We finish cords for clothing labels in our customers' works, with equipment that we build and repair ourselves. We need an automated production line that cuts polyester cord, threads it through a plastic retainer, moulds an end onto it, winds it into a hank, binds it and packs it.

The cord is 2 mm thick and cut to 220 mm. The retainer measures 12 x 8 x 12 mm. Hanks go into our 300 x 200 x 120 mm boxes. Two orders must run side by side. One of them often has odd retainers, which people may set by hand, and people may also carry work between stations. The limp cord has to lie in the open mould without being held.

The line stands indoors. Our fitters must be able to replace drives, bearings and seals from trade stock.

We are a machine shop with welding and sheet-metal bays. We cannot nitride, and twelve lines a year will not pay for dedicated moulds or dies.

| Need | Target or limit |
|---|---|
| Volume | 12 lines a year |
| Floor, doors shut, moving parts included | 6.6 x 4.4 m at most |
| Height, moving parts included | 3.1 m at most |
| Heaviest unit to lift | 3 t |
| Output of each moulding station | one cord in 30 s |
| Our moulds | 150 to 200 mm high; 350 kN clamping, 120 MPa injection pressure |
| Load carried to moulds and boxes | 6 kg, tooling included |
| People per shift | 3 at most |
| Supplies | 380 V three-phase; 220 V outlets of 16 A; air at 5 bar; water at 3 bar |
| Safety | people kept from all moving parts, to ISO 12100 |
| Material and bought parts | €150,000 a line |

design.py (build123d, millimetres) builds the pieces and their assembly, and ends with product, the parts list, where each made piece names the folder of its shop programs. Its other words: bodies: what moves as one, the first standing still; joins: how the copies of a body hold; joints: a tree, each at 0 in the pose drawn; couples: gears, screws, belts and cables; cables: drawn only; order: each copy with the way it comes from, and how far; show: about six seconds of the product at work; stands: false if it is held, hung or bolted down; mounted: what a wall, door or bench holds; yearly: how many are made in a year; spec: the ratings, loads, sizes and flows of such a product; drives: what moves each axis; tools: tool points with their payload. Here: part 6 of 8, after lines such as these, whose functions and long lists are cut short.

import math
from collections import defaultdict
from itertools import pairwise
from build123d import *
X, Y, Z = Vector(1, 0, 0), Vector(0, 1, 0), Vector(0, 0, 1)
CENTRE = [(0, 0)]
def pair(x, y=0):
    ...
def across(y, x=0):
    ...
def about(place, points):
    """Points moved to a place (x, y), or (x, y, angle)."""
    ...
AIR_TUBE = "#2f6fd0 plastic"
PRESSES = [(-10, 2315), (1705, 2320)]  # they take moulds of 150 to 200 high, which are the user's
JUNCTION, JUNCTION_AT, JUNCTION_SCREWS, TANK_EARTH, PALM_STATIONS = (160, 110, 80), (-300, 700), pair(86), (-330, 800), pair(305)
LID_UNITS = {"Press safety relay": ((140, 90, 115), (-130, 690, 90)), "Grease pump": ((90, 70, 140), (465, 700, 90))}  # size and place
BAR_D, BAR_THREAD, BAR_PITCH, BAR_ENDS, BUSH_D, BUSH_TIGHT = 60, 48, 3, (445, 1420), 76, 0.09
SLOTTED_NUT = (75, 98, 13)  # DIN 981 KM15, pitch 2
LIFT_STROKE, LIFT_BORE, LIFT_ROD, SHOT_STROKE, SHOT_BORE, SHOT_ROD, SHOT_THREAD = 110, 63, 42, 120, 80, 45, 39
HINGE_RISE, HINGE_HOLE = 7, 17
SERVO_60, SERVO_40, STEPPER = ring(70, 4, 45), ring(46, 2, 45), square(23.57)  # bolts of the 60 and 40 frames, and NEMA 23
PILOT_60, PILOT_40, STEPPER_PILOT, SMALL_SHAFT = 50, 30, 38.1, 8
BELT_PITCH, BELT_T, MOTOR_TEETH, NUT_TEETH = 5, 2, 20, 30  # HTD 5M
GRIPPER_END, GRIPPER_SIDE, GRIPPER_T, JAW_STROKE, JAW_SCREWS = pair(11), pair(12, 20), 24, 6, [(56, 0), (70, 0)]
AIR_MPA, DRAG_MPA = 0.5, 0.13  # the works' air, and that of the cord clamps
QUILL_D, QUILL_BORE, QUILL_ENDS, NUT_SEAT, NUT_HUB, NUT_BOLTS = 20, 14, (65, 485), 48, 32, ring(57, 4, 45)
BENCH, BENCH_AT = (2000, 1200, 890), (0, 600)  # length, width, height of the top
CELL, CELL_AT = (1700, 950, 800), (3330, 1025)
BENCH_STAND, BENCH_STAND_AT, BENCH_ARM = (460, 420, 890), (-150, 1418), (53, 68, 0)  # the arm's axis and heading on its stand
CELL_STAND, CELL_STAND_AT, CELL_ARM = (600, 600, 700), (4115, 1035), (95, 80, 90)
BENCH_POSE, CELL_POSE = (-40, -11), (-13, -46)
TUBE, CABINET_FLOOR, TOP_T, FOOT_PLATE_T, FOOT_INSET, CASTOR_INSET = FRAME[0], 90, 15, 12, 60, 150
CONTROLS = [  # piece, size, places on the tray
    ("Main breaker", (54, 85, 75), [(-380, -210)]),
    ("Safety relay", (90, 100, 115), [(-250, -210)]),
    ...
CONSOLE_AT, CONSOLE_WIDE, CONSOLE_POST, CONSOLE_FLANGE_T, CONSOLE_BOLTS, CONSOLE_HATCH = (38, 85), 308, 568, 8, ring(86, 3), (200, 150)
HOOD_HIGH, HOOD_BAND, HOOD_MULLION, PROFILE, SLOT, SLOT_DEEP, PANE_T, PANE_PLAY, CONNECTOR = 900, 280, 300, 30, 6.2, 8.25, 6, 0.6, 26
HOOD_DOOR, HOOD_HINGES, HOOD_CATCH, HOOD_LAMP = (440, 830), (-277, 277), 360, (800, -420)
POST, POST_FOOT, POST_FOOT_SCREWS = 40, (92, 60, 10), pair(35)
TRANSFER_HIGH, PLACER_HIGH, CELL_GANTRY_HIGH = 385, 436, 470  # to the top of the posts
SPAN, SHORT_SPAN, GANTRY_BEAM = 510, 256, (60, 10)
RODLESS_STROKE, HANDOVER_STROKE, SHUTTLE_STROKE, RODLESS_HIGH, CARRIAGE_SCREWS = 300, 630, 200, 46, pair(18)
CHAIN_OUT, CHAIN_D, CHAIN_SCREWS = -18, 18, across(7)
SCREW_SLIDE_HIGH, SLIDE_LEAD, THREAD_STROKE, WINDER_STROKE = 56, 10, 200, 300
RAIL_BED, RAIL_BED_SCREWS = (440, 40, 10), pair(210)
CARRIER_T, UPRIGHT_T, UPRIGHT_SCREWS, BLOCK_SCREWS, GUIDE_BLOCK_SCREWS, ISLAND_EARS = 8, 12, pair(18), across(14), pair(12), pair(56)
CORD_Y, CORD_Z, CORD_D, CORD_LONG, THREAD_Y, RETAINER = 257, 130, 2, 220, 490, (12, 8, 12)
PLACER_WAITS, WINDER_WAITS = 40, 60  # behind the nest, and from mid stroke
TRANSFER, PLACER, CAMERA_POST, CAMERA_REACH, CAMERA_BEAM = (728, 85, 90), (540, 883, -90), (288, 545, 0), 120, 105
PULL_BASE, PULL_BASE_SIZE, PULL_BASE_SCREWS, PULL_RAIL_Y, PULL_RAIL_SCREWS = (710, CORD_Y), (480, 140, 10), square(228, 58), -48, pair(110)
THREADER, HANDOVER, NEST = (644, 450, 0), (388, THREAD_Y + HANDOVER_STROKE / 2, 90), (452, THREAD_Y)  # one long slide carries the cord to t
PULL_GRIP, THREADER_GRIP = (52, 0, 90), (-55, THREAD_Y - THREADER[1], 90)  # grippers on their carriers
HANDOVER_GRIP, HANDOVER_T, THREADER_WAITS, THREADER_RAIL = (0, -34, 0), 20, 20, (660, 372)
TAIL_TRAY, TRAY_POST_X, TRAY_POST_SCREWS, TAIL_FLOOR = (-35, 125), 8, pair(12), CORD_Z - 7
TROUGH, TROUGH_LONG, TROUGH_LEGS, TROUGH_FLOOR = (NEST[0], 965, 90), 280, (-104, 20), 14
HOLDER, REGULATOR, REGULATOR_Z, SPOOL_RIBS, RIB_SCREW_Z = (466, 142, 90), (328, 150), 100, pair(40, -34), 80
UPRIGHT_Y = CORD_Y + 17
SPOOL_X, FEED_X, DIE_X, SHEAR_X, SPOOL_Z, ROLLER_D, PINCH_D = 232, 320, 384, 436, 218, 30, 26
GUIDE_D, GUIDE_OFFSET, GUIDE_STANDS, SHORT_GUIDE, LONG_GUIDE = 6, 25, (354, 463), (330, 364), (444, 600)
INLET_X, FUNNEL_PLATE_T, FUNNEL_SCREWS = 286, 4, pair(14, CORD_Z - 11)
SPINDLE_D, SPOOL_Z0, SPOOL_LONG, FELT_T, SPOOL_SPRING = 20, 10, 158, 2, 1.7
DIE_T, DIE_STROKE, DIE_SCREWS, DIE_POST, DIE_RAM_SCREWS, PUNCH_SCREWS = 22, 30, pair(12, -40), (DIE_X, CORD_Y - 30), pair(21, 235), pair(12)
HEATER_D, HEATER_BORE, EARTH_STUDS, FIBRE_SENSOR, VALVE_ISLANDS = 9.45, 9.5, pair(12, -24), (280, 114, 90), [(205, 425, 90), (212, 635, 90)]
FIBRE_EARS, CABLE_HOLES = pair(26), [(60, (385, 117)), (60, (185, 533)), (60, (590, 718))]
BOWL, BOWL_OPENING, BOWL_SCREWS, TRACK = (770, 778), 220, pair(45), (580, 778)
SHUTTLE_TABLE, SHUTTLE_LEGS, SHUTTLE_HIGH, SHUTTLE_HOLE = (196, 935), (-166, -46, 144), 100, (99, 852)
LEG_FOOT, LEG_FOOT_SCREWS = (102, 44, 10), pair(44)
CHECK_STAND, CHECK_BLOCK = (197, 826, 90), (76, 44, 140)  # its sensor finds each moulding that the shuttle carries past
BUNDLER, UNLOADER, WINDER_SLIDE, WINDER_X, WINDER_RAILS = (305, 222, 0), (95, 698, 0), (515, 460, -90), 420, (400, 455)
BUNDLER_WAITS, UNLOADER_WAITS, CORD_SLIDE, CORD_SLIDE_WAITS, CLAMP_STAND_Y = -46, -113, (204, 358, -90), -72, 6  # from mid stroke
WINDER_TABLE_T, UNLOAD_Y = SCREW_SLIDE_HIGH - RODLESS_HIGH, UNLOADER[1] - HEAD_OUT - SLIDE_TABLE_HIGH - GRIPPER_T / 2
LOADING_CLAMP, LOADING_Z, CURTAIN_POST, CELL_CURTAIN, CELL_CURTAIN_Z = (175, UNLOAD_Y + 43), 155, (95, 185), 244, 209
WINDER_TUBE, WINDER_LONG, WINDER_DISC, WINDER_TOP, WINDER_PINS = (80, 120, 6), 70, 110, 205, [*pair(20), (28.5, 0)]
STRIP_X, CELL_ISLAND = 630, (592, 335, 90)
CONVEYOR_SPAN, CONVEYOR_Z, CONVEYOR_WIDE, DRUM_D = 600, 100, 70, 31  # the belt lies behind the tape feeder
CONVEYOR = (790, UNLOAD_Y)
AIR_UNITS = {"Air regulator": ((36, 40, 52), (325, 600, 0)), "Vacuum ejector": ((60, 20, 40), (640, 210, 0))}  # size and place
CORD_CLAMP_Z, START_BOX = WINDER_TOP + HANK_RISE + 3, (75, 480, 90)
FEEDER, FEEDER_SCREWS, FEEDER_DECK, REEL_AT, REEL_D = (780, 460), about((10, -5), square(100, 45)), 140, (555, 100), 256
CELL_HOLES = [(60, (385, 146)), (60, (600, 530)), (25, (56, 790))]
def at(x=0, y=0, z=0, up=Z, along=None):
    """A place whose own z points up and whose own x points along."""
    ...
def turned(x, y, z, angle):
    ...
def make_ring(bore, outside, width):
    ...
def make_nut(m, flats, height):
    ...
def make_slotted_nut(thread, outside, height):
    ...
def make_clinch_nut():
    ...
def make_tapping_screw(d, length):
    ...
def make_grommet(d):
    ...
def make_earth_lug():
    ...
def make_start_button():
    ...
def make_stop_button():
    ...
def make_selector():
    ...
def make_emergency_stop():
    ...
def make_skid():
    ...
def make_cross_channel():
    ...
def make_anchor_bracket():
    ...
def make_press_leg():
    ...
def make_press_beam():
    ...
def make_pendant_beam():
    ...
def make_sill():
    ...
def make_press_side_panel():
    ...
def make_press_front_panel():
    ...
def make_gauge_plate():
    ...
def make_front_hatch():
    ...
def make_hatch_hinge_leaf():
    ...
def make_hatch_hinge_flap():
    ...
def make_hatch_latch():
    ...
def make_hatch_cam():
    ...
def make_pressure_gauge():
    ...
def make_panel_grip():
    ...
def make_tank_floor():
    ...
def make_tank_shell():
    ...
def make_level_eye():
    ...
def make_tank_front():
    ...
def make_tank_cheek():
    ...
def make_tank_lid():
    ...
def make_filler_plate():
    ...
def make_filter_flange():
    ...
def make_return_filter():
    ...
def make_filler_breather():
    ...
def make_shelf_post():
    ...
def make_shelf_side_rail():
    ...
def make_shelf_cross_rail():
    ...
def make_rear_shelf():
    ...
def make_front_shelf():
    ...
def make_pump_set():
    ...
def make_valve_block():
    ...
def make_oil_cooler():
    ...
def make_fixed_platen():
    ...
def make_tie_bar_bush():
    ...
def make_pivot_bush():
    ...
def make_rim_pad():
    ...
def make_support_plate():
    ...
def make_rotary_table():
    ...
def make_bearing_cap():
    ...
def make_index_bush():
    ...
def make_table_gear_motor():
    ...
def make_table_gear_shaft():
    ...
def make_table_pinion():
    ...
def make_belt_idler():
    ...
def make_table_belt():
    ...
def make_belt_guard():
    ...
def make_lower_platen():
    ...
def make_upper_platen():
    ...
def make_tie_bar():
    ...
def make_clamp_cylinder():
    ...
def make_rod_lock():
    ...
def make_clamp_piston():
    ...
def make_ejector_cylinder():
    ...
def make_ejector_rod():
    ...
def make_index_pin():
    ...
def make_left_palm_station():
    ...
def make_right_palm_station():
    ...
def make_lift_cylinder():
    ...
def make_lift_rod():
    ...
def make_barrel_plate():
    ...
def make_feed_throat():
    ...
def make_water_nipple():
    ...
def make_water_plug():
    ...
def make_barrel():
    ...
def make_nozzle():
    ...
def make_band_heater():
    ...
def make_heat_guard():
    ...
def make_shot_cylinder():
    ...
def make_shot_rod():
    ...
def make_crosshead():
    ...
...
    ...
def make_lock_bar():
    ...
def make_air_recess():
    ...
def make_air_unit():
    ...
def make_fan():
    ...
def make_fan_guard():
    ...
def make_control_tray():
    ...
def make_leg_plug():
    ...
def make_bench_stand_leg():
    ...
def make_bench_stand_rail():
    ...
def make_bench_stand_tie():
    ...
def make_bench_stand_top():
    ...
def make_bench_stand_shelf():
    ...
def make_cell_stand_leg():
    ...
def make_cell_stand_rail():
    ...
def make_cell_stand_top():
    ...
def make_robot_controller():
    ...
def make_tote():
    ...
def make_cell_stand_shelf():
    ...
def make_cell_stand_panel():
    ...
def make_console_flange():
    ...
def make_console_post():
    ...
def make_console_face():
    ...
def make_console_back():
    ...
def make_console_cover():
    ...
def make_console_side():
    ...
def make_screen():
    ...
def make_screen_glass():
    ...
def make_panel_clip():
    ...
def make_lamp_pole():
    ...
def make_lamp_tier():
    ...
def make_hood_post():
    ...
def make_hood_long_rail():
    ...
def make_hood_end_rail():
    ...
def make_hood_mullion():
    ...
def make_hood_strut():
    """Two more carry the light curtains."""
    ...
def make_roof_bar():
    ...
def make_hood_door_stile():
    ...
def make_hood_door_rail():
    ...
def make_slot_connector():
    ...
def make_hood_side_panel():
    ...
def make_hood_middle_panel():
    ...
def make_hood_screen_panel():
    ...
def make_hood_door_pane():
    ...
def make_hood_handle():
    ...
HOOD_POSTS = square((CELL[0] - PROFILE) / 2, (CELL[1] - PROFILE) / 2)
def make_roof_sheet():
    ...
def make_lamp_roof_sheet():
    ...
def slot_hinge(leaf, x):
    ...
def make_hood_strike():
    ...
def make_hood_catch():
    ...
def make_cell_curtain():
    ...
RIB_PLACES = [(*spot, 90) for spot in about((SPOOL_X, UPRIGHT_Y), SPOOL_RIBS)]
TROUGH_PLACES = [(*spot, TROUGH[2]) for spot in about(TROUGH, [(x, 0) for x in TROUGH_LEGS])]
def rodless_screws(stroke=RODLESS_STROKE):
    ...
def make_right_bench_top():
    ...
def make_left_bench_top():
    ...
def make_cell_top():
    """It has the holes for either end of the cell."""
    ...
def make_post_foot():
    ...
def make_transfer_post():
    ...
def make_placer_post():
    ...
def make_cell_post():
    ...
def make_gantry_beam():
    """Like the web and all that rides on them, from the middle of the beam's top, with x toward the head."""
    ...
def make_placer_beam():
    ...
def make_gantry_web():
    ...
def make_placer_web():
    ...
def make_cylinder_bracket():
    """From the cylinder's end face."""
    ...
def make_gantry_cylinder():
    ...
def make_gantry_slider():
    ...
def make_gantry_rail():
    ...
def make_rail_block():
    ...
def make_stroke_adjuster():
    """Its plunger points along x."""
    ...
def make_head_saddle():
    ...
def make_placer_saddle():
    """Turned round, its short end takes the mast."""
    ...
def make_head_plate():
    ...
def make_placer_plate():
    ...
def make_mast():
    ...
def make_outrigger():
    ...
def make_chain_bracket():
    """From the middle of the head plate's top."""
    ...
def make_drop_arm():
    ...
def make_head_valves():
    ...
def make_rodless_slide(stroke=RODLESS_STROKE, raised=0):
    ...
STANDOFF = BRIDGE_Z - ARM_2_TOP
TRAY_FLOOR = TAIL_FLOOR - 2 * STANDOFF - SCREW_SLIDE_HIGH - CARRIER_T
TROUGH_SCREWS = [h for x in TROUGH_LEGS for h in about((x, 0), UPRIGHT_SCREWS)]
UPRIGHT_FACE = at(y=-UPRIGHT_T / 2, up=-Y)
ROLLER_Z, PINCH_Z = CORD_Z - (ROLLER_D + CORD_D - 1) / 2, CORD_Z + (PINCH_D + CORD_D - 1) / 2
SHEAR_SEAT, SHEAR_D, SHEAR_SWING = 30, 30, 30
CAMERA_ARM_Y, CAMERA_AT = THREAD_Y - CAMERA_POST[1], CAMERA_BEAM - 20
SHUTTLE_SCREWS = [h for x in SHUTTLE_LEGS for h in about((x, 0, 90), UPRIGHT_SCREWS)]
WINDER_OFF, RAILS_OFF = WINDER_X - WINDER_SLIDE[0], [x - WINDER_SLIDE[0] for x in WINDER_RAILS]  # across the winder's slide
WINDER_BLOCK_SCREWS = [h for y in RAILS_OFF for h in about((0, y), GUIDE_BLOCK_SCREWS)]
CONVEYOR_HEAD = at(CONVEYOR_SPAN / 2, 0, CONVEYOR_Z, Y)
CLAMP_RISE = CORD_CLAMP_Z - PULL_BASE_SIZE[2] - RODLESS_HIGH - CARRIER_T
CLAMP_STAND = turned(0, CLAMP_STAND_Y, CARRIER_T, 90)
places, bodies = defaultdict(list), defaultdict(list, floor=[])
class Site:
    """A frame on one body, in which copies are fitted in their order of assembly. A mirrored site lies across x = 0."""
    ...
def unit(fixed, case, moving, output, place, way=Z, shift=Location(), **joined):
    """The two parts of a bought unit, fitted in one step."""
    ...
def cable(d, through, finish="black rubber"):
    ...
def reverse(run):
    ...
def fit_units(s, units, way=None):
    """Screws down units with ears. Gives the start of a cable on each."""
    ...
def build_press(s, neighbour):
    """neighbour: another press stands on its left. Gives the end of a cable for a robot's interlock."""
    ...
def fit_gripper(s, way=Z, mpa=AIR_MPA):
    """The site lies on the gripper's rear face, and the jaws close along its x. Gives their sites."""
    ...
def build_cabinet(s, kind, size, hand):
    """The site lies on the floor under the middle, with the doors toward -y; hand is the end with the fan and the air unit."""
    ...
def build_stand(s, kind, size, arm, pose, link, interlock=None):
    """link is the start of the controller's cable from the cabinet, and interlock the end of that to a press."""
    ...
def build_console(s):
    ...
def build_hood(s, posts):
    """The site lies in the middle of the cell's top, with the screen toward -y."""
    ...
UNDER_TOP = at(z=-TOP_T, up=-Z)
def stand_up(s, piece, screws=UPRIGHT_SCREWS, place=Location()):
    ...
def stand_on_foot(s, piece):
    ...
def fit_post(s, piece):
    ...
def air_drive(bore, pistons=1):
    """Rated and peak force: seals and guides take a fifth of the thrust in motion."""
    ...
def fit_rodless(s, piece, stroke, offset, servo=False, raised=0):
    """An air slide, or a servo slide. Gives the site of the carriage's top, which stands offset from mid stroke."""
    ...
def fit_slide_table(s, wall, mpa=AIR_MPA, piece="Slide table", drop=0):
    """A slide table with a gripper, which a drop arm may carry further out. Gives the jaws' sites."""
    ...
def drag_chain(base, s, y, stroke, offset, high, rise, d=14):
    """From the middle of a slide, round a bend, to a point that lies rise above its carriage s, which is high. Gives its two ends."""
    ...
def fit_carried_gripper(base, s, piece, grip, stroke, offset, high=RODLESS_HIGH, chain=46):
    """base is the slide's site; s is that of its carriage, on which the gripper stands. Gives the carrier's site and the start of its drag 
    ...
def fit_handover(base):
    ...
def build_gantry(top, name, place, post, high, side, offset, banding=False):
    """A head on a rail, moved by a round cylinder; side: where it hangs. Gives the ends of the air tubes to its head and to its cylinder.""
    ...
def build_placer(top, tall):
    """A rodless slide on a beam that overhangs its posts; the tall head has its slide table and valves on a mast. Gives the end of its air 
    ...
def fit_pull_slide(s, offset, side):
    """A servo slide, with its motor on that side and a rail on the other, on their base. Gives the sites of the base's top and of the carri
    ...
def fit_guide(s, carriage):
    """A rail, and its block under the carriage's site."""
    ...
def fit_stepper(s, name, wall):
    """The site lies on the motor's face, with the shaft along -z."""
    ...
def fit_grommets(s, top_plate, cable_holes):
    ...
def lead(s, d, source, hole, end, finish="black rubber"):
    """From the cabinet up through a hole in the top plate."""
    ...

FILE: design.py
def build_bench_station(s, terminals, k):
    flip = Rot(0, 0, 180 * s.mirrored)  # for the pieces that are even about their own x = 0
    spool = s.sub(at(SPOOL_X, UPRIGHT_Y))
    stand_up(spool, "Spool stand")
    for x, y, angle in RIB_PLACES:
        stand_up(s.sub(turned(x, y, 0, angle)), "Spool rib")
    spool.screws("M5x20", pair(SPOOL_RIBS[1][0], -RIB_SCREW_Z), at(y=UPRIGHT_T / 2, up=Y))
    axle = spool.sub(UPRIGHT_FACE * at(0, SPOOL_Z))
    spindle = axle.fit("Spool spindle")
    axle.screws("M8x25", CENTRE, at(z=-UPRIGHT_T, up=-Z))
    felt, end = axle.fit("Brake felt", at(z=SPOOL_Z0 - FELT_T), Z * 190), SPOOL_Z0 + SPOOL_LONG
    spool = axle.joint("hinge", "spool", (0, 0, 90), Z, holds_by=[felt, f"Cord spool-{k + 1}"])
    spool.fit("Cord spool", at(z=SPOOL_Z0), Z * 190)
    axle.fit("Brake felt", at(z=end))
    axle.fit("Spool spring", at(z=end + FELT_T - 0.2))
    axle.fit("Stop collar", at(z=end + FELT_T - 0.2 + SPOOL_SPRING), clamp=spindle)

    feed = s.sub(at(FEED_X, UPRIGHT_Y))
    stand_up(feed, "Feed stand")
    roller, _ = fit_stepper(feed.sub(at(0, UPRIGHT_T / 2, ROLLER_Z, Y, -X)), "feed", UPRIGHT_T)
    roller.fit("Feed roller", at(z=-32), -Z)
    roller.fit("Set screw", at(11, 0, -18, X), X * 20)
    feed.fit("Pinch roller", UPRIGHT_FACE * at(0, PINCH_Z), -Y)

    stand_up(s.sub(at(*DIE_POST)), "Die post", BLOCK_SCREWS, flip)
    die = s.sub(at(DIE_X, CORD_Y))
    heated = die.aside("hot die")
    heated.fit("Hot die", at(z=CORD_Z) * flip)
    heated.fit("Cartridge heater", at(0, -72, CORD_Z - DIE_T / 2, -Y), Y * -90)
    heated.fit("Set screw", at(HEATER_D / 2 + 8, -60, CORD_Z - DIE_T / 2, X), X)
    heated.fit("Earth lug", at(*EARTH_STUDS[1], CORD_Z, along=-X))
    heated.screws("M4x10", EARTH_STUDS[1:], at(z=CORD_Z + 1))
    die.screws("M4x30", DIE_SCREWS, at(z=CORD_Z))
    stand_up(s.sub(at(DIE_X, UPRIGHT_Y)), "Die stand")
    group = die.aside("die press", -Y)
    ram = group.joint("slide", "die", (0, 0, 200), -Z, (0, DIE_STROKE))
    ram.driven(unit(group, "Die cylinder", ram, "Die ram", Location()), *air_drive(16), 200)
    ram.fit("Die punch", way=-Z)
    ram.screws("M4x20", PUNCH_SCREWS, at(z=CORD_Z + DIE_STROKE + 8, up=-Z))
    die.screws("M4x30", DIE_RAM_SCREWS, at(y=-11, up=-Y))

    stand_up(s.sub(at(SHEAR_X, CORD_Y)), "Shear post", BLOCK_SCREWS)
    shear = s.sub(at(SHEAR_X, CORD_Y, along=-Y))
    blade = shear.joint("hinge", "shear", (0, 0, CORD_Z - 14), -Y, (0, SHEAR_SWING))
    blade.driven(unit(shear, "Air shear", blade, "Shear blade", Location(), shift=at(z=CORD_Z - 14)), 6, 7, 400)
    shear.fit("Set screw", at(SHEAR_D / 2 + 7.95, 0, 58, X), X)
    stand_up(s.sub(at(*NEST)), "Retainer nest", BLOCK_SCREWS, flip)
    face = s.sub(at(NEST[0] + 15, NEST[1], 0, X))
    funnel = face.aside("nest funnel")
    funnel.fit("Cord funnel", at(0, CORD_Z, FUNNEL_PLATE_T), glue=funnel.fit("Funnel plate", at(along=-X if s.mirrored else X)))
    face.screws("M4x10", FUNNEL_SCREWS, at(z=FUNNEL_PLATE_T))
    inlet, place = s.aside("inlet funnel", -Y), turned(INLET_X, CORD_Y - GUIDE_OFFSET, 0, 90)
    inlet.fit("Cord funnel", at(INLET_X - UPRIGHT_T / 2, CORD_Y, CORD_Z, -X), -X, glue=inlet.fit("Guide stand", place))
    s.screws("M6x25", UPRIGHT_SCREWS, place * UNDER_TOP)

    pull, carriage = fit_pull_slide(s.sub(at(*PULL_BASE), "pull"), -RODLESS_STROKE / 2, 1)
    _, pull_air = fit_carried_gripper(pull, carriage, "Pull carrier", PULL_GRIP, RODLESS_STROKE, -RODLESS_STROKE / 2, chain=50)
    carriage.screws("M3x12", GUIDE_BLOCK_SCREWS, at(0, PULL_RAIL_Y, CARRIER_T))
    for x, piece, (start, _) in zip(GUIDE_STANDS, ("Short guide", "Long guide"), (SHORT_GUIDE, LONG_GUIDE)):
        guide, place = s.aside(piece.lower(), -Y), turned(x, CORD_Y - GUIDE_OFFSET, 0, 90)
        guide.fit(piece, at(start, CORD_Y, CORD_Z, X), X, glue=guide.fit("Guide stand", place))
        s.screws("M6x25", UPRIGHT_SCREWS, place * UNDER_TOP)

    threader, handover = (s.sub(turned(x, y, 0, angle), name) for (x, y, angle), name in ((THREADER, "threader"), (HANDOVER, "handover")))
    holder = s.sub(turned(*HOLDER[:2], 0, HOLDER[2]), "holder")
    group = holder.aside("tower")
    group.fit("Clamp stand")
    fit_slide_table(group.sub(at(0, UPRIGHT_T / 2, CORD_Z, Y)), UPRIGHT_T, piece="Short slide")
    holder.screws("M6x25", UPRIGHT_SCREWS, UNDER_TOP)
    regulator = s.sub(at(*REGULATOR))
    stand_up(regulator, "Clamp stand")
    regulator.fit("Air regulator", UPRIGHT_FACE * at(0, REGULATOR_Z), -Y)
    regulator.screws("M4x12", pair(24, REGULATOR_Z), UPRIGHT_FACE * at(z=3), 60)

    carriage, bed = fit_rodless(threader, "Threader slide", THREAD_STROKE, THREADER_WAITS, True, RAIL_BED[2]), s.sub(at(*THREADER_RAIL))
    block_site = carriage.sub(at(0, THREADER_RAIL[1] - THREADER[1]))
    bed.fit("Rail bed")
    bed.screws("M6x20", RAIL_BED_SCREWS, at(z=RAIL_BED[2]))
    fit_guide(bed.sub(at(z=RAIL_BED[2])), block_site)
    group, threader_air = fit_carried_gripper(threader, carriage, "Threader carrier", THREADER_GRIP, THREAD_STROKE, THREADER_WAITS, SCREW_SLIDE_HIGH, 74)
    tray = group.sub(at(TRAY_POST_X, THREADER_GRIP[1], CARRIER_T))
    for z in (0, STANDOFF):
        for screw in TRAY_POST_SCREWS:
            tray.fit("Bridge spacer", at(*screw, z))
    tray.fit("Tail tray", at(z=2 * STANDOFF))
    tray.screws("M4x16", TRAY_POST_SCREWS, at(z=2 * STANDOFF + TRAY_FLOOR), kind="Flat screw")
    block_site.screws("M3x12", GUIDE_BLOCK_SCREWS, at(z=CARRIER_T))
    fit_handover(handover)
    for x, y, angle in TROUGH_PLACES:
        stand_on_foot(s.sub(turned(x, y, 0, angle)), "Shuttle leg")
    channel = turned(*TROUGH[:2], SHUTTLE_HIGH, TROUGH[2])
    s.fit("Cord trough", channel)
    s.screws("M6x30", TROUGH_SCREWS, channel * at(z=TROUGH_FLOOR), kind="Flat screw")
    for piece, (x, y, angle), ears in (("Fibre amplifier", FIBRE_SENSOR, FIBRE_EARS), *(("Valve island", island, ISLAND_EARS) for island in VALVE_ISLANDS)):
        s.fit(piece, turned(x, y, 0, angle))
        s.screws("M4x12", ears, turned(x, y, 3, angle), 150)
    camera = s.sub(turned(*CAMERA_POST[:2], 0, CAMERA_POST[2]))
    fit_post(camera, "Transfer post")
    camera.fit("Camera arm", turned(0, 0, TRANSFER_HIGH, 90))
    camera.screws("M8x30", CENTRE, at(z=TRANSFER_HIGH + 10), kind="Flat screw")
    camera = camera.sub(at(0, CAMERA_ARM_Y, TRANSFER_HIGH + 10))
    camera.fit("Camera arm", at(CAMERA_REACH - CAMERA_AT))
    camera.screws("M5x20", across(10), at(z=10))
    camera.fit("Vision sensor", at(CAMERA_REACH), -Z)  # sees whether the tip has come through
    camera.screws("M4x16", across(10), at(CAMERA_REACH, 0, 10))
    transfer, transfer_port = build_gantry(s, "transfer", TRANSFER, "Transfer post", TRANSFER_HIGH, 1, CORD_Y - TRANSFER[1] - SPAN / 2)
    placer = build_placer(s, not s.mirrored)

    (_, front), (_, side), (_, rear) = CABLE_HOLES
    air, plc = terminals["Valve manifold"][k], terminals["PLC"][0]
    lead(s, 6, terminals["Stepper drive"][k], (side[0] + 15, side[1]), s.run((262, 470, 50, -Y), (FEED_X, UPRIGHT_Y + 62, ROLLER_Z, -Y)))
    lead(s, 7, terminals["Servo drive"][k], (rear[0] + 8, rear[1]), s.run((800, 650, 12, X), (965, 520, 20, -Y), (THREADER[0] + THREAD_STROKE / 2 + 191, THREADER[1], 30, -X)))
    lead(s, 5, terminals["Heat controller"][0], front, die.run((0, -72, CORD_Z - DIE_T / 2, Y)))
    lead(s, 3, terminals["Main breaker"][0], (front[0], front[1] + 15), die.run((0, -95, CORD_Z, Y + Z), (-14, -55, CORD_Z + 16, Y), (EARTH_STUDS[1][0] - 14, EARTH_STUDS[1][1], CORD_Z + 2, X)), "green and yellow plastic")
    lead(s, 4, plc, (front[0] - 20, front[1]), s.run((FIBRE_SENSOR[0] + 15, FIBRE_SENSOR[1], 18, -X)))
    lead(s, 5, plc, (side[0] + 2, side[1] + 6), camera.run((-45, 90, -200, Z), (50, 100, -40, X), (CAMERA_REACH, 23, -40, -Y)))
    for (x, y, _), way in zip(VALVE_ISLANDS, (-1, 1)):
        lead(s, 5, plc, (side[0] - 16, side[1] + 8 * way), s.run((x - 18, y - 50 * way, 60, Y * way)))
        lead(s, 8, air, (side[0] + 2, side[1] + 4 + 18 * way), s.run((x, y - 50 * way, 45, Y * way)), AIR_TUBE)
    lead(s, 6, air, (rear[0], rear[1] - 8), s.run((770, 650, 22, X - Y)) + transfer, AIR_TUBE)
    lead(s, 6, air, (rear[0] - 6, rear[1] + 4), placer, AIR_TUBE)
    lead(s, 4, air, (rear[0] - 10, rear[1] - 6), s.run((850, 660, 8, X), (985, 490, 8, -Y), (900, 340, 8, -X), (720, 340, 8, -X), (690, 325, 17, -Y)) + pull_air, AIR_TUBE)
    lead(s, 4, air, (rear[0] - 2, rear[1] - 13), s.run((600, 620, 10, -Y), (610, 550, 8, -Y)) + threader_air, AIR_TUBE)
    lead(s, 7, terminals["Servo drive"][k + 2], (rear[0] + 9, rear[1] - 8), s.run((860, 670, 12, X), (975, 490, 20, -Y), (920, 342, 22, -X)) + pull.run((150, 72, 22, -Y)))
    lead(s, 4, air, (front[0] + 14, front[1] - 12), holder.run((-60, 12, 70, Z), (-35, 11.5, CORD_Z - 35, Z)), AIR_TUBE)
    lead(s, 6, air, (front[0] - 8, front[1] - 16), regulator.run((45, -25, 70, Z), (18, -25, REGULATOR_Z, -X)), AIR_TUBE)
    x, y, _ = VALVE_ISLANDS[0]
    for dy, end in ((-33, die.run((-10, 45, 290, -Y), (-10, 0, 270, -Z))), (-11, s.run((SHEAR_X, 330, 90, -Y), (SHEAR_X, CORD_Y + 15, 90, -Y))), (11, s.run((HANDOVER[0] - 26, 432, 20, X)))):
        cable(4, s.run((x + 38, y + dy, 56, X), (x + 70, y + dy, 130, X + Z)) + end, AIR_TUBE)
    (x, y, _), down, up = VALVE_ISLANDS[1], (side[0] + 13, side[1] + 13), (rear[0] - 17, rear[1] - 12)
    cable(6, s.run((x + 38, y - 11, 56, X), (x + 58, y - 33, 56, -Y), (x + 25, y - 66, 56, -X - Y * 0.5), (*down, 20, -Z), (*down, -40, -Z), (400, 630, -110, X), (*up, -40, Z), (*up, 20, Z), (600, 660, 60, X - Y), (650, 566, 45, X - Y))
          + transfer_port, AIR_TUBE)
    cable(CORD_D, s.run((SPOOL_X - 28, CORD_Y - 40, SPOOL_Z - 18, X - Z * 1.5), (INLET_X - 12, CORD_Y, CORD_Z, X), (FEED_X - 8, CORD_Y, CORD_Z, X)), "white plastic")


def build_bench(s):
    terminals = build_cabinet(s.sub(at(*BENCH_AT)), "Bench", BENCH, -1)
    top = s.sub(at(z=BENCH[2]))
    left, right = top.aside("left top"), top.aside("right top")
    fit_grommets(left, left.fit("Left bench top", at(up=-Z, along=-X)), [(d, (-x, y)) for d, (x, y) in CABLE_HOLES])
    build_bench_station(left.sub(name="left", mirrored=True), terminals, 0)
    fit_grommets(right, right.fit("Right bench top", at(z=-TOP_T)), [*CABLE_HOLES, (60, SHUTTLE_HOLE)])
    stand_up(right.sub(at(*BOWL)), "Bowl feeder", BOWL_SCREWS)
    stand_up(right.sub(at(*TRACK)), "Linear feeder", BOWL_SCREWS)
    build_bench_station(right.sub(name="right"), terminals, 1)
    shuttle = right.sub(at(*SHUTTLE_TABLE), "shuttle")
    for x in SHUTTLE_LEGS:
        stand_on_foot(shuttle.sub(turned(x, 0, 0, 90)), "Shuttle leg")
    shuttle.fit("Shuttle table", at(z=SHUTTLE_HIGH))
    shuttle.screws("M6x20", SHUTTLE_SCREWS, at(z=SHUTTLE_HIGH + 10), kind="Flat screw")
    slide = shuttle.sub(at(z=SHUTTLE_HIGH + 10))
    _, shuttle_air = fit_carried_gripper(slide, fit_rodless(slide, "Shuttle slide", SHUTTLE_STROKE, -SHUTTLE_STROKE / 2), "Pull carrier", PULL_GRIP, SHUTTLE_STROKE, -SHUTTLE_STROKE / 2, chain=38)
    cable(4, slide.run((-SHUTTLE_STROKE / 2 - 58, 26, 14, Y), (-100, 40, 7, X)) + shuttle_air, AIR_TUBE)
    check = right.sub(turned(*CHECK_STAND[:2], 0, CHECK_STAND[2]))
    stand_on_foot(check, "Check block")
    check = check.sub(at(z=LEG_FOOT[2] + CHECK_BLOCK[2]))
    check.fit("Fibre amplifier")
    check.screws("M4x12", FIBRE_EARS, at(z=3), 60)
    lead(top, 4, terminals["PLC"][0], (SHUTTLE_HOLE[0] + 14, SHUTTLE_HOLE[1] - 10), check.run((0, 60, -40, Z), (0, 15, 18, -Y)))
    top.screws("M6x30", top_screws(BENCH), at(*BENCH_AT), kind="Flat screw")
    build_console(top.sub(at(*CONSOLE_AT)))
    for piece, y in (("PLC", -5), ("Safety relay", 5)):
        lead(top, 8, terminals[piece][0], (CONSOLE_AT[0], CONSOLE_AT[1] + y), top.run((CONSOLE_AT[0], CONSOLE_AT[1] + y, CONSOLE_POST, Z)))
    lead(top, 6, terminals["Valve manifold"][0], SHUTTLE_HOLE, shuttle.run((rodless_screws(SHUTTLE_STROKE)[0][0], -26, SHUTTLE_HIGH + 24, Y)), AIR_TUBE)
    x, y = CABLE_HOLES[2][1]
    lead(top, 5, terminals["Safety relay"][0], (x, y + 9), top.run((TRACK[0], TRACK[1] - 20, 50, Y)))
    lead(top, 5, terminals["Safety relay"][0], (x + 7, y + 8), top.run((BOWL[0] - 66, BOWL[1] - 26, 50, X)))
    return terminals["Arm link"]


def build_cell_station(s, terminals, k):
    slide = s.sub(turned(*WINDER_SLIDE[:2], 0, WINDER_SLIDE[2]), "shuttle")
    carriage = fit_rodless(slide, "Winder slide", WINDER_STROKE, WINDER_WAITS, True)
    for y in RAILS_OFF:
        fit_guide(slide.sub(at(0, y)), carriage.sub(at(0, y)))
    carriage.fit("Winder table")
    carriage.screws("M3x12", WINDER_BLOCK_SCREWS, at(z=WINDER_TABLE_T - 3.2))
    carriage.screws("M5x20", CARRIAGE_SCREWS, at(z=WINDER_TABLE_T))
    shuttle, (_, high, wall) = carriage.sub(at(0, WINDER_OFF, WINDER_TABLE_T)), WINDER_TUBE
    shuttle.fit("Winder housing", at(0, WINDER_LONG / 2, high / 2, -Y))
    shuttle.screws("M5x16", CARRIAGE_SCREWS, at(z=wall), [Y * -100])
    winder, _ = fit_stepper(shuttle.sub(at(z=high - wall, up=-Z)), "winder", wall)
    winder = winder.sub(at(z=SCREW_SLIDE_HIGH + high - wall + 24 - WINDER_TOP, up=-Z))
    disc = winder.fit("Winder disc")
    winder.fit("Set screw", at(11, 0, 6, X), X)
    for post in WINDER_PINS[:2]:
        winder.fit("Winder post", at(*post, 24), press=disc)
    winder.fit("Bridge dowel", at(*WINDER_PINS[2], 12), press=disc)
    winder_lead, chain_end = drag_chain(slide, carriage, RAILS_OFF[0] - 42, WINDER_STROKE, WINDER_WAITS, RODLESS_HIGH, 30, CHAIN_D)
    cable(6, chain_end + shuttle.run((-20, -60, 55, Z), (0, -28, 80, Y)))

    belt_site = s.sub(at(*CONVEYOR), "belt")
    drum = belt_site.joint("hinge", "drive", CONVEYOR_HEAD.position, -Y)
    drum.driven(unit(belt_site, "Belt conveyor", drum, "Conveyor drum", Location(), shift=CONVEYOR_HEAD), 0.6, 0.7, 1800)
    belt_site.screws("M6x25", UPRIGHT_SCREWS, UNDER_TOP)

    base, carriage = fit_pull_slide(s.sub(turned(*CORD_SLIDE[:2], 0, CORD_SLIDE[2]), "cord clamp"), CORD_SLIDE_WAITS, -1)
    tower = carriage.aside("tower")
    tower.fit("Pull carrier")
    tower.fit("Clamp stand", CLAMP_STAND)
    tower.screws("M6x20", UPRIGHT_SCREWS, CLAMP_STAND * at(z=-CARRIER_T, up=-Z), kind="Flat screw")
    carriage.screws("M5x16", CARRIAGE_SCREWS, at(z=CARRIER_T))
    carriage.screws("M3x12", GUIDE_BLOCK_SCREWS, at(0, -PULL_RAIL_Y, CARRIER_T))
    fit_slide_table(carriage.sub(CLAMP_STAND * at(0, UPRIGHT_T / 2, CLAMP_RISE, Y)), UPRIGHT_T, DRAG_MPA)
    clamp_air, chain_end = drag_chain(base, carriage, 82, RODLESS_STROKE, CORD_SLIDE_WAITS, RODLESS_HIGH, 22)
    cable(4, chain_end + carriage.run((-30, 50, 60, -Y), (-12, -45, CLAMP_RISE - 27, Z)), AIR_TUBE)
    loading = s.sub(at(*LOADING_CLAMP), "loading")
    stand_up(loading, "Clamp stand")
    fit_gripper(loading.sub(at(0, -(UPRIGHT_T + GRIPPER_T) / 2, LOADING_Z)), -Y)
    loading.screws("M4x30", about((0, LOADING_Z), GRIPPER_SIDE), UPRIGHT_FACE * at(z=GRIPPER_T))
    regulator, ejector = fit_units(s, AIR_UNITS)
    island, box = (turned(x, y, 0, angle) for x, y, angle in (CELL_ISLAND, START_BOX))
    s.fit("Valve island", island)
    s.screws("M4x12", ISLAND_EARS, island * at(z=3), 170)
    s.fit("Start button", box * at(z=52), clamp=s.fit("Start box", box))
    s.screws("M4x12", pair(40), box * at(z=3), 60)
    bundler, bundler_port = build_gantry(s, "bundler", BUNDLER, "Cell post", CELL_GANTRY_HIGH, 1, BUNDLER_WAITS, True)
    unloader, unloader_port = build_gantry(s, "unloader", UNLOADER, "Cell post", CELL_GANTRY_HIGH, -1, UNLOADER_WAITS)
    post = s.fit("Hood strut", at(*CURTAIN_POST))
    s.screws("M8x30", [(CURTAIN_POST[0], -CURTAIN_POST[1])], UNDER_TOP)
    faces = (CURTAIN_POST[1] + PROFILE / 2, Y, post), (UNLOADER[1] - POST / 2, -Y, f"Cell post-{len(places['Cell post']) - 1}")
    for y, out, carrier_copy in faces:
        s.fit("Cell light curtain", at(UNLOADER[0], y, CELL_CURTAIN_Z, out), out * 20, clamp=carrier_copy)

    (_, front), (_, rear), (_, corner) = CELL_HOLES
    air, steppers, plc, relay = terminals["Valve manifold"][k], terminals["Stepper drive"][k], terminals["PLC"][0], terminals["Safety relay"][0]
    foot = CELL_CURTAIN_Z - CELL_CURTAIN / 2
    lead(s, 7, terminals["Servo drive"][k], (front[0] + 14, front[1]), s.run((WINDER_SLIDE[0] - 18, front[1], 22, X)))
    lead(s, 7, terminals["Servo drive"][k + 2], (front[0] - 8, front[1] - 18), s.run((300, 95, 30, -X), (200, 100, 80, -X), (CORD_SLIDE[0] - 52, CORD_SLIDE[1] - 135, 55, -Z)))
    lead(s, 6, steppers, (front[0] - 6, front[1] + 18), s.run((345, 300, 8, Y), (335, 470, 8, Y), (346, 485, 9, X)) + winder_lead)
    lead(s, 6, steppers, (rear[0] + 8, rear[1] + 4), s.run((680, rear[1] + 4, 20, X), (900, rear[1] + 4, 60, X), (CONVEYOR[0] + CONVEYOR_SPAN / 2 - 28, rear[1] + 4, CONVEYOR_Z, X)))
    for source, dy in ((plc, -4), (relay, -10)):
        lead(s, 5, source, (rear[0] + 4, rear[1] + dy), s.run((FEEDER[0] - 110 - 4 * dy, FEEDER[1] + 30, 40, -Y)))
    lead(s, 4, plc, (corner[0], corner[1] - 6), s.run((45, 700, 20, -Y), (START_BOX[0] - 25, START_BOX[1] + 34, 25, -Y)))
    lead(s, 3, relay, (corner[0] + 5, corner[1] - 4), s.run((52, 700, 40, -Y), (UNLOADER[0], faces[1][0] - 15, foot, Z)))
    lead(s, 3, relay, (front[0] - 18, front[1] - 10), s.run((300, 85, 8, -X), (140, 95, 8, -X), (122, 200, 30, Y), (UNLOADER[0], faces[0][0] + 15, foot, Z)))
    lead(s, 4, air, (corner[0] + 4, corner[1] + 5), s.run((150, 770, 20, X)) + loading.run((-45, 30, 120, Z), (-29, -18, LOADING_Z + 10, X)), AIR_TUBE)
    lead(s, 6, air, (front[0] + 5, front[1] - 16), s.run((470, 80, 14, X), (700, 140, 10, X)) + bundler, AIR_TUBE)
    lead(s, 6, air, (rear[0] - 6, rear[1] + 8), s.run((590, 600, 14, Y), (555, 700, 14, Y)) + unloader, AIR_TUBE)
    lead(s, 4, air, (front[0] - 20, front[1] + 6), s.run((340, 290, 50, Y), (325, 520, 80, Y)) + reverse(regulator), AIR_TUBE)
    cable(4, regulator + s.run((300, 520, 70, -Y), (CORD_SLIDE[0] + 82, 400, 17, -Y)) + clamp_air, AIR_TUBE)
    lead(s, 6, air, (front[0] + 16, front[1] - 10), s.run((470, 70, 30, X), (600, 150, 70, X + Y)) + reverse(ejector), AIR_TUBE)
    cable(4, ejector + s.run((700, 180, 30, X)) + bundler, AIR_TUBE)
    for d, source, dx, finish in ((8, air, -8, AIR_TUBE), (5, plc, -13, "black rubber")):
        lead(s, d, source, (rear[0] + dx, rear[1] - 11 + (d < 8) * 10), s.run((CELL_ISLAND[0] + dx - 6, 470, 45 + d, -Y), (CELL_ISLAND[0] + dx, CELL_ISLAND[1] + 50, 5 * d + 15, -Y)), finish)
    x, y, _ = CELL_ISLAND
    cable(6, s.run((x + 38, y - 33, 56, X), (720, 275, 45, X - Y * 0.5)) + bundler_port, AIR_TUBE)
    cable(6, s.run((x + 38, y + 33, 56, X), (x + 58, y + 52, 58, Y), (x + 30, y + 72, 62, -X), (x + 4, y + 100, 66, Y), (x + 4, 530, 66, Y), (580, 620, 45, Y)) + unloader_port, AIR_TUBE)


def fit_tape_feeder(s):
    """It comes in through the hood's open rear."""
    reel = s.joint("hinge", "tape reel", (REEL_AT[0], 0, REEL_AT[1]), Y)  # the motor pulls the liner, and that turns the reel
    reel.driven(unit(s, "Tape feeder", reel, "Tape reel", Location(), [Z * 48, X * 320], at(REEL_AT[0], 0, REEL_AT[1], Y)), 0.6, 0.7, 90)
    for side, moves in ((-1, [Z * 30, Y * -55]), (1, [Z * 260])):
        s.screws("M6x25", [(x, y) for x, y in FEEDER_SCREWS if side * y > 0], at(z=14), [*moves, X * 700])


def build_cell(s):
    terminals = build_cabinet(s, "Cell", CELL, 1)
    top, posts = s.sub(at(z=CELL[2])), {}
    for k, (i, name) in enumerate(((-1, "far"), (1, "near"))):
        station = top.sub(turned(k * CELL[0] / 2, -CELL[1] / 2, 0, 90), name).aside("top")
        fit_grommets(station, station.fit("Cell top", at(z=-TOP_T)), CELL_HOLES)
        for j in (-1, 1):
            corner = top.within(station).sub(at(i * HOOD_POSTS[3][0], j * HOOD_POSTS[3][1]))
            posts[i, j] = corner.fit("Hood post")
            corner.screws("M8x30", CENTRE, UNDER_TOP)
        build_cell_station(station, terminals, k)
    top.screws("M6x30", top_screws(CELL), at(), kind="Flat screw")
    build_hood(top, posts)
    for k, name in enumerate(("far", "near")):
        fit_tape_feeder(top.sub(turned(k * CELL[0] / 2, -CELL[1] / 2, 0, 90) * at(*FEEDER), name))
    x, y = CELL_HOLES[2][1]
    for piece, dx in (("PLC", -4), ("Safety relay", 4)):
        lead(station, 7, terminals[piece][0], (x + dx, y + 2), station.run((x + 14, y + dx, 500, Z), (x + 14, y + dx, 690, Z), (x - 12, y + dx, 720, -X)))
    end, front = CELL[0] / 2 - PROFILE, PROFILE - CELL[1] / 2
    for i in (-1, 1):
        for _, catch in across(-front - 2 - HOOD_CATCH):
            lead(station, 3, terminals["Safety relay"][0], (x + 6, y - 5), station.run((x + 14, y - 10, 500, Z), (x + 14, y - 10, 800, Z))
                 + top.run((70, front + 90, 860, Y), (70, catch - 60, 860, Y), (i * 200, catch, 860, X * i), (i * (end - 16), catch, 860, X * i)))
    return terminals["Arm link"]


interlocks = [build_press(Site(f"press {k + 1}", at(*place)), k > 0) for k, place in enumerate(PRESSES)]
bench_link = build_bench(Site("bench"))
build_stand(Site("bench arm", at(*BENCH_STAND_AT)), "Bench", BENCH_STAND, BENCH_ARM, BENCH_POSE, bench_link, interlocks[0])
cell_link = build_cell(Site("cell", turned(*CELL_AT, 0, -90)))
build_stand(Site("cell arm", at(*CELL_STAND_AT)), "Cell", CELL_STAND, CELL_ARM, CELL_POSE, cell_link)


def copies(piece, shape):
    return [place * shape for place in places[piece]]


if __name__ == "__main__":
    assembly = Compound(children=[
        *copies("Clinch nut", make_clinch_nut()),  # Clinch nut
        *copies("Cover screw", make_tapping_screw(2.9, 19)),  # Cover screw
        *copies("Grommet 25", make_grommet(25)),  # Grommet 25
        *copies("Grommet 60", make_grommet(60)),  # Grommet 60
        *copies("Earth lug", make_earth_lug()),  # Earth lug
        *copies("Start button", make_start_button()),  # Start button
        *copies("Stop button", make_stop_button()),  # Stop button
        *copies("Selector", make_selector()),  # Selector
        *copies("Emergency stop", make_emergency_stop()),  # Emergency stop
        *copies("Skid", make_skid()),  # Skid
        *copies("Cross channel", make_cross_channel()),  # Cross channel
        *copies("Anchor bracket", make_anchor_bracket()),  # Anchor bracket
        *copies("Press leg", make_press_leg()),  # Press leg
        *copies("Press beam", make_press_beam()),  # Press beam
        *copies("Pendant beam", make_pendant_beam()),  # Pendant beam
        *copies("Sill", make_sill()),  # Sill
        *copies("Press side panel", make_press_side_panel()),  # Press side panel
        *copies("Press front panel", make_press_front_panel()),  # Press front panel
        *copies("Gauge plate", make_gauge_plate()),  # Gauge plate
        *copies("Front hatch", make_front_hatch()),  # Front hatch
        *copies("Hatch hinge leaf", make_hatch_hinge_leaf()),  # Hatch hinge leaf
        *copies("Hatch hinge flap", make_hatch_hinge_flap()),  # Hatch hinge flap
        *copies("Hatch latch", make_hatch_latch()),  # Hatch latch
        *copies("Hatch cam", make_hatch_cam()),  # Hatch cam
        *copies("Pressure gauge", make_pressure_gauge()),  # Pressure gauge
        *copies("Panel grip", make_panel_grip()),  # Panel grip
        *copies("Tank floor", make_tank_floor()),  # Tank floor
        *copies("Tank shell", make_tank_shell()),  # Tank shell
        *copies("Level eye", make_level_eye()),  # Level eye
        *copies("Tank front", make_tank_front()),  # Tank front
        *copies("Tank cheek", make_tank_cheek()),  # Tank cheek
        *copies("Tank lid", make_tank_lid()),  # Tank lid
        *copies("Filler plate", make_filler_plate()),  # Filler plate
        *copies("Filter flange", make_filter_flange()),  # Filter flange
        *copies("Return filter", make_return_filter()),  # Return filter
        *copies("Filler breather", make_filler_breather()),  # Filler breather
        *copies("Shelf post", make_shelf_post()),  # Shelf post
        *copies("Shelf side rail", make_shelf_side_rail()),  # Shelf side rail
        *copies("Shelf cross rail", make_shelf_cross_rail()),  # Shelf cross rail
        *copies("Rear shelf", make_rear_shelf()),  # Rear shelf
        *copies("Front shelf", make_front_shelf()),  # Front shelf
        *copies("Pump set", make_pump_set()),  # Pump set
        *copies("Valve block", make_valve_block()),  # Valve block
        *copies("Junction box", module(*JUNCTION)),  # Junction box
        *copies("Grease pump", module(*LID_UNITS["Grease pump"][0])),  # Grease pump
        *copies("Press safety relay", module(*LID_UNITS["Press safety relay"][0])),  # Press safety relay
        *copies("Oil cooler", make_oil_cooler()),  # Oil cooler
        *copies("Fixed platen", make_fixed_platen()),  # Fixed platen
        *copies("Tie bar bush", make_tie_bar_bush()),  # Tie bar bush
        *copies("Pivot bush", make_pivot_bush()),  # Pivot bush
        *copies("Rim pad", make_rim_pad()),  # Rim pad
        *copies("Support plate", make_support_plate()),  # Support plate
        *copies("Rotary table", make_rotary_table()),  # Rotary table
        *copies("Table bearing inner", make_ring(80, 98, 22)),  # Table bearing inner
        *copies("Table bearing outer", make_ring(98.1, 125, 22)),  # Table bearing outer
        *copies("Bearing cap", make_bearing_cap()),  # Bearing cap
        *copies("Index bush", make_index_bush()),  # Index bush
        *copies("Table gear motor", make_table_gear_motor()),  # Table gear motor
        *copies("Table gear shaft", make_table_gear_shaft()),  # Table gear shaft
        *copies("Table pinion", make_table_pinion()),  # Table pinion
        *copies("Belt idler", make_belt_idler()),  # Belt idler
        *copies("Table belt", make_table_belt()),  # Table belt
        *copies("Belt guard", make_belt_guard()),  # Belt guard
        *copies("Lower platen", make_lower_platen()),  # Lower platen
        *copies("Upper platen", make_upper_platen()),  # Upper platen
        *copies("Tie bar", make_tie_bar()),  # Tie bar

        *copies("Tie bar nut", make_nut(BAR_THREAD, 75, 38)),  # Tie bar nut
        *copies("Clamp cylinder", make_clamp_cylinder()),  # Clamp cylinder
        *copies("Clamp piston", make_clamp_piston()),  # Clamp piston
        *copies("Rod lock", make_rod_lock()),  # Rod lock
        *copies("Ejector cylinder", make_ejector_cylinder()),  # Ejector cylinder
        *copies("Ejector rod", make_ejector_rod()),  # Ejector rod
        *copies("Index pin", make_index_pin()),  # Index pin
        *copies("Left palm station", make_left_palm_station()),  # Left palm station
        *copies("Right palm station", make_right_palm_station()),  # Right palm station
        *copies("Lift cylinder", make_lift_cylinder()),  # Lift cylinder
        *copies("Lift rod", make_lift_rod()),  # Lift rod
        *copies("Barrel plate", make_barrel_plate()),  # Barrel plate
        *copies("Feed throat", make_feed_throat()),  # Feed throat
        *copies("Water plug", make_water_plug()),  # Water plug
        *copies("Water nipple", make_water_nipple()),  # Water nipple
        *copies("Barrel", make_barrel()),  # Barrel
        *copies("Slotted nut", make_slotted_nut(*SLOTTED_NUT)),  # Slotted nut
        *copies("Nozzle", make_nozzle()),  # Nozzle
        *copies("Nozzle heater", make_ring(74, 82, 30)),  # Nozzle heater
        *copies("Band heater", make_band_heater()),  # Band heater
        *copies("Heat guard", make_heat_guard()),  # Heat guard
        *copies("Shot cylinder", make_shot_cylinder()),  # Shot cylinder
        *copies("Shot rod", make_shot_rod()),  # Shot rod
        *copies("Shot rod nut", make_nut(SHOT_THREAD, 60, 31)),  # Shot rod nut
        *copies("Crosshead", make_crosshead()),  # Crosshead
        *copies("Thrust housing washer", make_ring(52, 95, 15)),  # Thrust housing washer
        *copies("Thrust shaft washer", make_ring(50, 94, 15.95)),  # Thrust shaft washer
        *copies("Oil motor", make_oil_motor()),  # Oil motor
        *copies("Oil motor shaft", make_oil_motor_shaft()),  # Oil motor shaft
        *copies("Screw coupling", make_screw_coupling()),  # Screw coupling
        *copies("Coupling pin", make_pin(10, 45)),  # Coupling pin
        *copies("Plasticising screw", make_plasticising_screw()),  # Plasticising screw
        *copies("Height transducer", make_height_transducer()),  # Height transducer
        *copies("Shot scale", make_shot_scale()),  # Shot scale
        *copies("Shot scale rod", make_shot_scale_rod()),  # Shot scale rod
        *copies("Hopper front", make_hopper_front()),  # Hopper front
        *copies("Hopper back", make_hopper_back()),  # Hopper back
        *copies("Hopper side", make_hopper_side()),  # Hopper side
        *copies("Sight glass", make_sight_glass()),  # Sight glass
        *copies("Hopper flange", make_hopper_flange()),  # Hopper flange
        *copies("Feed pipe", make_feed_pipe()),  # Feed pipe
        *copies("Feed drain", make_feed_drain()),  # Feed drain
        *copies("Hopper lid", make_hopper_lid()),  # Hopper lid
        *copies("Bow handle", make_bow_handle()),  # Bow handle
        *copies("Rear pillar", make_rear_pillar()),  # Rear pillar
        *copies("Rear pillar liner", make_rear_pillar_liner()),  # Rear pillar liner
        *copies("Pillar cover", make_pillar_cover()),  # Pillar cover
        *copies("Rear pillar cap", make_rear_pillar_cap()),  # Rear pillar cap
        *copies("Front pillar", make_front_pillar()),  # Front pillar
        *copies("Front pillar liner", make_front_pillar_liner()),  # Front pillar liner
        *copies("Front pillar cap", make_front_pillar_cap()),  # Front pillar cap
        *copies("Guard side rail", make_guard_side_rail()),  # Guard side rail
        *copies("Guard rear rail", make_guard_rear_rail()),  # Guard rear rail
        *copies("Guard door", make_guard_door()),  # Guard door
        *copies("Guard stile", make_guard_stile()),  # Guard stile
        *copies("Guard lattice", make_guard_lattice()),  # Guard lattice
        *copies("Guard pane", make_guard_pane()),  # Guard pane
        *copies("Hinge leaf", make_hinge_leaf()),  # Hinge leaf
        *copies("Hinge flap", make_hinge_flap()),  # Hinge flap
        *copies("Door switch", make_door_switch()),  # Door switch
        *copies("Press light curtain", make_press_curtain()),  # Press light curtain
        *copies("Pendant arm", make_pendant_arm()),  # Pendant arm
        *copies("Pendant post", make_pendant_post()),  # Pendant post
        *copies("Pendant box", make_pendant_box()),  # Pendant box
        *copies("Pendant rim", make_pendant_rim()),  # Pendant rim
        *copies("Press controller", make_press_controller()),  # Press controller
        *copies("Arm servo", make_arm_servo()),  # Arm servo
        *copies("Arm servo rotor", make_arm_servo_rotor()),  # Arm servo rotor
        *copies("Brake servo", servo(40, 90, PILOT_40, SMALL_SHAFT, SERVO_40, 4)),  # Brake servo
        *copies("Brake servo rotor", flatted_shaft(25)),  # Brake servo rotor
        *copies("Geared servo", servo(40, 118, PILOT_40, SMALL_SHAFT, SERVO_40, 4)),  # Geared servo
        *copies("Geared servo shaft", flatted_shaft(33)),  # Geared servo shaft
        *copies("Stepper rotor", flatted_shaft(32)),  # Stepper rotor
        *copies("Stepper", make_stepper()),  # Stepper
        *copies("Gripper", make_gripper()),  # Gripper
        *copies("Gripper jaw", make_gripper_jaw()),  # Gripper jaw
        *copies("Arm base", make_arm_base()),  # Arm base
        *copies("Arm connector", make_arm_connector()),  # Arm connector
        *copies("Motor flange", make_motor_flange()),  # Motor flange
        *copies("Shoulder reducer case", make_reducer_case()),  # Shoulder reducer case
        *copies("Elbow reducer case", make_reducer_case()),  # Elbow reducer case
        *copies("Shoulder flexspline", make_flexspline()),  # Shoulder flexspline
        *copies("Elbow flexspline", make_flexspline()),  # Elbow flexspline
        *copies("Shoulder wave generator", make_wave_generator()),  # Shoulder wave generator
        *copies("Elbow wave generator", make_wave_generator()),  # Elbow wave generator
        *copies("First arm", make_first_arm()),  # First arm
        *copies("Second arm", make_second_arm()),  # Second arm
        *copies("Belt lid", make_belt_lid()),  # Belt lid
        *copies("Nut bridge", make_nut_bridge()),  # Nut bridge
        *copies("Motor plate", make_motor_plate()),  # Motor plate
        *copies("Bridge dowel", make_pin(6, 40)),  # Bridge dowel
        *copies("Bridge spacer", make_bridge_spacer()),  # Bridge spacer
        *copies("Board spacer", make_ring(3.2, 6, 5)),  # Board spacer
        *copies("Nut housing", make_nut_housing()),  # Nut housing
        *copies("Spline nut", rotary_nut(22)),  # Spline nut
        *copies("Ball nut", make_ball_nut()),  # Ball nut
        *copies("Quill", make_ring(QUILL_BORE, QUILL_D, QUILL_ENDS[1] - QUILL_ENDS[0])),  # Quill
        *copies("Stop collar", make_ring(QUILL_D, 36, 12)),  # Stop collar
        *copies("Motor pulley", flanged_pulley(MOTOR_TEETH, SMALL_SHAFT, 12)),  # Motor pulley
        *copies("Nut pulley", flanged_pulley(NUT_TEETH, NUT_HUB, 12)),  # Nut pulley
        *copies("Quill belt", make_quill_belt()),  # Quill belt
        *copies("Arm cover", make_arm_cover()),  # Arm cover
        *copies("Arm lamp", make_arm_lamp()),  # Arm lamp
        *copies("Conduit gland", make_conduit_gland()),  # Conduit gland
        *copies("Conduit tube", make_conduit_tube()),  # Conduit tube
        *copies("Signal board", make_signal_board()),  # Signal board
        *copies("Tool hub", make_tool_hub()),  # Tool hub
        *copies("Tool block", make_tool_block()),  # Tool block
        *copies("Tool cheek", make_tool_cheek()),  # Tool cheek
        *copies("Tool arm", make_tool_arm()),  # Tool arm
        *copies("Riser tube", make_riser_tube()),  # Riser tube
        *copies("Riser foot", make_riser_foot()),  # Riser foot
        *copies("Riser head", make_riser_head()),  # Riser head
        *copies("Bench leg", make_bench_leg()),  # Bench leg
        *copies("Bench long rail", make_bench_long_rail()),  # Bench long rail
        *copies("Bench end rail", make_bench_end_rail()),  # Bench end rail
        *copies("Bench door", make_bench_door()),  # Bench door
        *copies("Bench air door", make_bench_air_door()),  # Bench air door
        *copies("Bench end door", make_bench_end_door()),  # Bench end door
        *copies("Bench fan panel", make_bench_fan_panel()),  # Bench fan panel
        *copies("Bench filler panel", make_bench_filler_panel()),  # Bench filler panel
        *copies("Bench end panel", make_bench_end_panel()),  # Bench end panel
        *copies("Bench back panel", make_bench_back_panel()),  # Bench back panel
        *copies("Cell leg", make_cell_leg()),  # Cell leg
        *copies("Cell long rail", make_cell_long_rail()),  # Cell long rail
        *copies("Cell end rail", make_cell_end_rail()),  # Cell end rail
        *copies("Cell door", make_cell_door()),  # Cell door
        *copies("Cell air door", make_cell_air_door()),  # Cell air door
        *copies("Cell fan panel", make_cell_fan_panel()),  # Cell fan panel
        *copies("Cell filler panel", make_cell_filler_panel()),  # Cell filler panel
        *copies("Cell end panel", make_cell_end_panel()),  # Cell end panel
        *copies("Cell back panel", make_cell_back_panel()),  # Cell back panel
        *copies("Bench pivot rod", make_bench_pivot_rod()),  # Bench pivot rod
        *copies("Cell pivot rod", make_cell_pivot_rod()),  # Cell pivot rod
        *copies("Bench floor", make_bench_floor()),  # Bench floor
        *copies("Cell floor", make_cell_floor()),  # Cell floor
        *copies("Foot plate", make_foot_plate()),  # Foot plate
        *copies("Levelling foot", make_levelling_foot()),  # Levelling foot
        *copies("Rivet nut", make_rivet_nut()),  # Rivet nut
        *copies("Castor stem", make_castor_stem()),  # Castor stem
        *copies("Castor fork", make_castor_fork()),  # Castor fork
        *copies("Castor wheel", make_castor_wheel()),  # Castor wheel
        *copies("Door stop", make_door_stop()),  # Door stop
        *copies("Lock bar", make_lock_bar()),  # Lock bar
        *copies("Door magnet", make_door_magnet()),  # Door magnet
        *copies("Door washer", make_ring(8.4, 16, 1.6)),  # Door washer
        *copies("Cable gland", make_cable_gland()),  # Cable gland
        *copies("Blanking plug", make_blanking_plug()),  # Blanking plug
        *copies("Door handle", make_door_handle()),  # Door handle
        *copies("Lock cam", make_lock_cam()),  # Lock cam
        *copies("Air recess", make_air_recess()),  # Air recess
        *copies("Air unit", make_air_unit()),  # Air unit
        *copies("Fan", make_fan()),  # Fan
        *copies("Fan guard", make_fan_guard()),  # Fan guard
        *copies("Control tray", make_control_tray()),  # Control tray
        *copies("Main breaker", module(*CONTROLS[0][1])),  # Main breaker
        *copies("Safety relay", module(*CONTROLS[1][1])),  # Safety relay
        *copies("Power supply", module(*CONTROLS[2][1])),  # Power supply
        *copies("PLC", module(*CONTROLS[3][1])),  # PLC
        *copies("Heat controller", module(*CONTROLS[4][1])),  # Heat controller
        *copies("Servo drive", module(*CONTROLS[5][1])),  # Servo drive
        *copies("Stepper drive", module(*CONTROLS[6][1])),  # Stepper drive
        *copies("Valve manifold", module(*CONTROLS[7][1])),  # Valve manifold
        *copies("Robot controller", make_robot_controller()),  # Robot controller
        *copies("Tote", make_tote()),  # Tote
        *copies("Leg plug", make_leg_plug()),  # Leg plug
        *copies("Bench stand leg", make_bench_stand_leg()),  # Bench stand leg
        *copies("Bench stand rail", make_bench_stand_rail()),  # Bench stand rail
        *copies("Bench stand tie", make_bench_stand_tie()),  # Bench stand tie
        *copies("Bench stand top", make_bench_stand_top()),  # Bench stand top
        *copies("Bench stand shelf", make_bench_stand_shelf()),  # Bench stand shelf
        *copies("Cell stand leg", make_cell_stand_leg()),  # Cell stand leg
        *copies("Cell stand rail", make_cell_stand_rail()),  # Cell stand rail
        *copies("Cell stand top", make_cell_stand_top()),  # Cell stand top
        *copies("Cell stand shelf", make_cell_stand_shelf()),  # Cell stand shelf
        *copies("Cell stand panel", make_cell_stand_panel()),  # Cell stand panel
        *copies("Console flange", make_console_flange()),  # Console flange
        *copies("Console post", make_console_post()),  # Console post
        *copies("Console face", make_console_face()),  # Console face
        *copies("Console back", make_console_back()),  # Console back
        *copies("Console cover", make_console_cover()),  # Console cover
        *copies("Console side", make_console_side()),  # Console side
        *copies("Screen", make_screen()),  # Screen
        *copies("Screen glass", make_screen_glass()),  # Screen glass
        *copies("Panel clip", make_panel_clip()),  # Panel clip
        *copies("Lamp pole", make_lamp_pole()),  # Lamp pole
        *copies("Red tier", make_lamp_tier()),  # Red tier
        *copies("Amber tier", make_lamp_tier()),  # Amber tier
        *copies("Green tier", make_lamp_tier()),  # Green tier
        *copies("Hood post", make_hood_post()),  # Hood post
        *copies("Hood long rail", make_hood_long_rail()),  # Hood long rail
        *copies("Hood end rail", make_hood_end_rail()),  # Hood end rail
        *copies("Hood mullion", make_hood_mullion()),  # Hood mullion
        *copies("Hood strut", make_hood_strut()),  # Hood strut
        *copies("Roof bar", make_roof_bar()),  # Roof bar
        *copies("Hood door stile", make_hood_door_stile()),  # Hood door stile
        *copies("Hood door rail", make_hood_door_rail()),  # Hood door rail
        *copies("Slot connector", make_slot_connector()),  # Slot connector
        *copies("Hood side panel", make_hood_side_panel()),  # Hood side panel
        *copies("Hood middle panel", make_hood_middle_panel()),  # Hood middle panel
        *copies("Hood screen panel", make_hood_screen_panel()),  # Hood screen panel
        *copies("Hood door pane", make_hood_door_pane()),  # Hood door pane
        *copies("Hood handle", make_hood_handle()),  # Hood handle
        *copies("Roof sheet", make_roof_sheet()),  # Roof sheet
        *copies("Lamp roof sheet", make_lamp_roof_sheet()),  # Lamp roof sheet
        *copies("Hood strike", make_hood_strike()),  # Hood strike
        *copies("Hood catch", make_hood_catch()),  # Hood catch
        *copies("Cell light curtain", make_cell_curtain()),  # Cell light curtain
        *copies("Profile hinge leaf", slot_hinge(make_hinge_leaf(), -HINGE_HOLE)),  # Profile hinge leaf
        *copies("Profile hinge flap", slot_hinge(make_hinge_flap(), HINGE_HOLE)),  # Profile hinge flap
        *copies("Right bench top", make_right_bench_top()),  # Right bench top
        *copies("Left bench top", make_left_bench_top()),  # Left bench top
        *copies("Cell top", make_cell_top()),  # Cell top
        *copies("Post foot", make_post_foot()),  # Post foot
        *copies("Transfer post", make_transfer_post()),  # Transfer post
        *copies("Placer post", make_placer_post()),  # Placer post
        *copies("Cell post", make_cell_post()),  # Cell post
        *copies("Gantry beam", make_gantry_beam()),  # Gantry beam
        *copies("Gantry web", make_gantry_web()),  # Gantry web
        *copies("Placer web", make_placer_web()),  # Placer web
        *copies("Cylinder bracket", make_cylinder_bracket()),  # Cylinder bracket
        *copies("Gantry cylinder", make_gantry_cylinder()),  # Gantry cylinder
        *copies("Gantry slider", make_gantry_slider()),  # Gantry slider
        *copies("Gantry rail", make_gantry_rail()),  # Gantry rail
        *copies("Rail block", make_rail_block()),  # Rail block
        *copies("Stroke adjuster", make_stroke_adjuster()),  # Stroke adjuster
        *copies("Head saddle", make_head_saddle()),  # Head saddle
        *copies("Placer saddle", make_placer_saddle()),  # Placer saddle
        *copies("Head plate", make_head_plate()),  # Head plate
        *copies("Placer plate", make_placer_plate()),  # Placer plate
        *copies("Mast", make_mast()),  # Mast
        *copies("Outrigger", make_outrigger()),  # Outrigger
        *copies("Chain bracket", make_chain_bracket()),  # Chain bracket
        *copies("Drop arm", make_drop_arm()),  # Drop arm
        *copies("Head valves", make_head_valves()),  # Head valves
        *copies("Placer beam", make_placer_beam()),  # Placer beam
        *copies("Handover slide", make_rodless_slide(HANDOVER_STROKE)),  # Handover slide
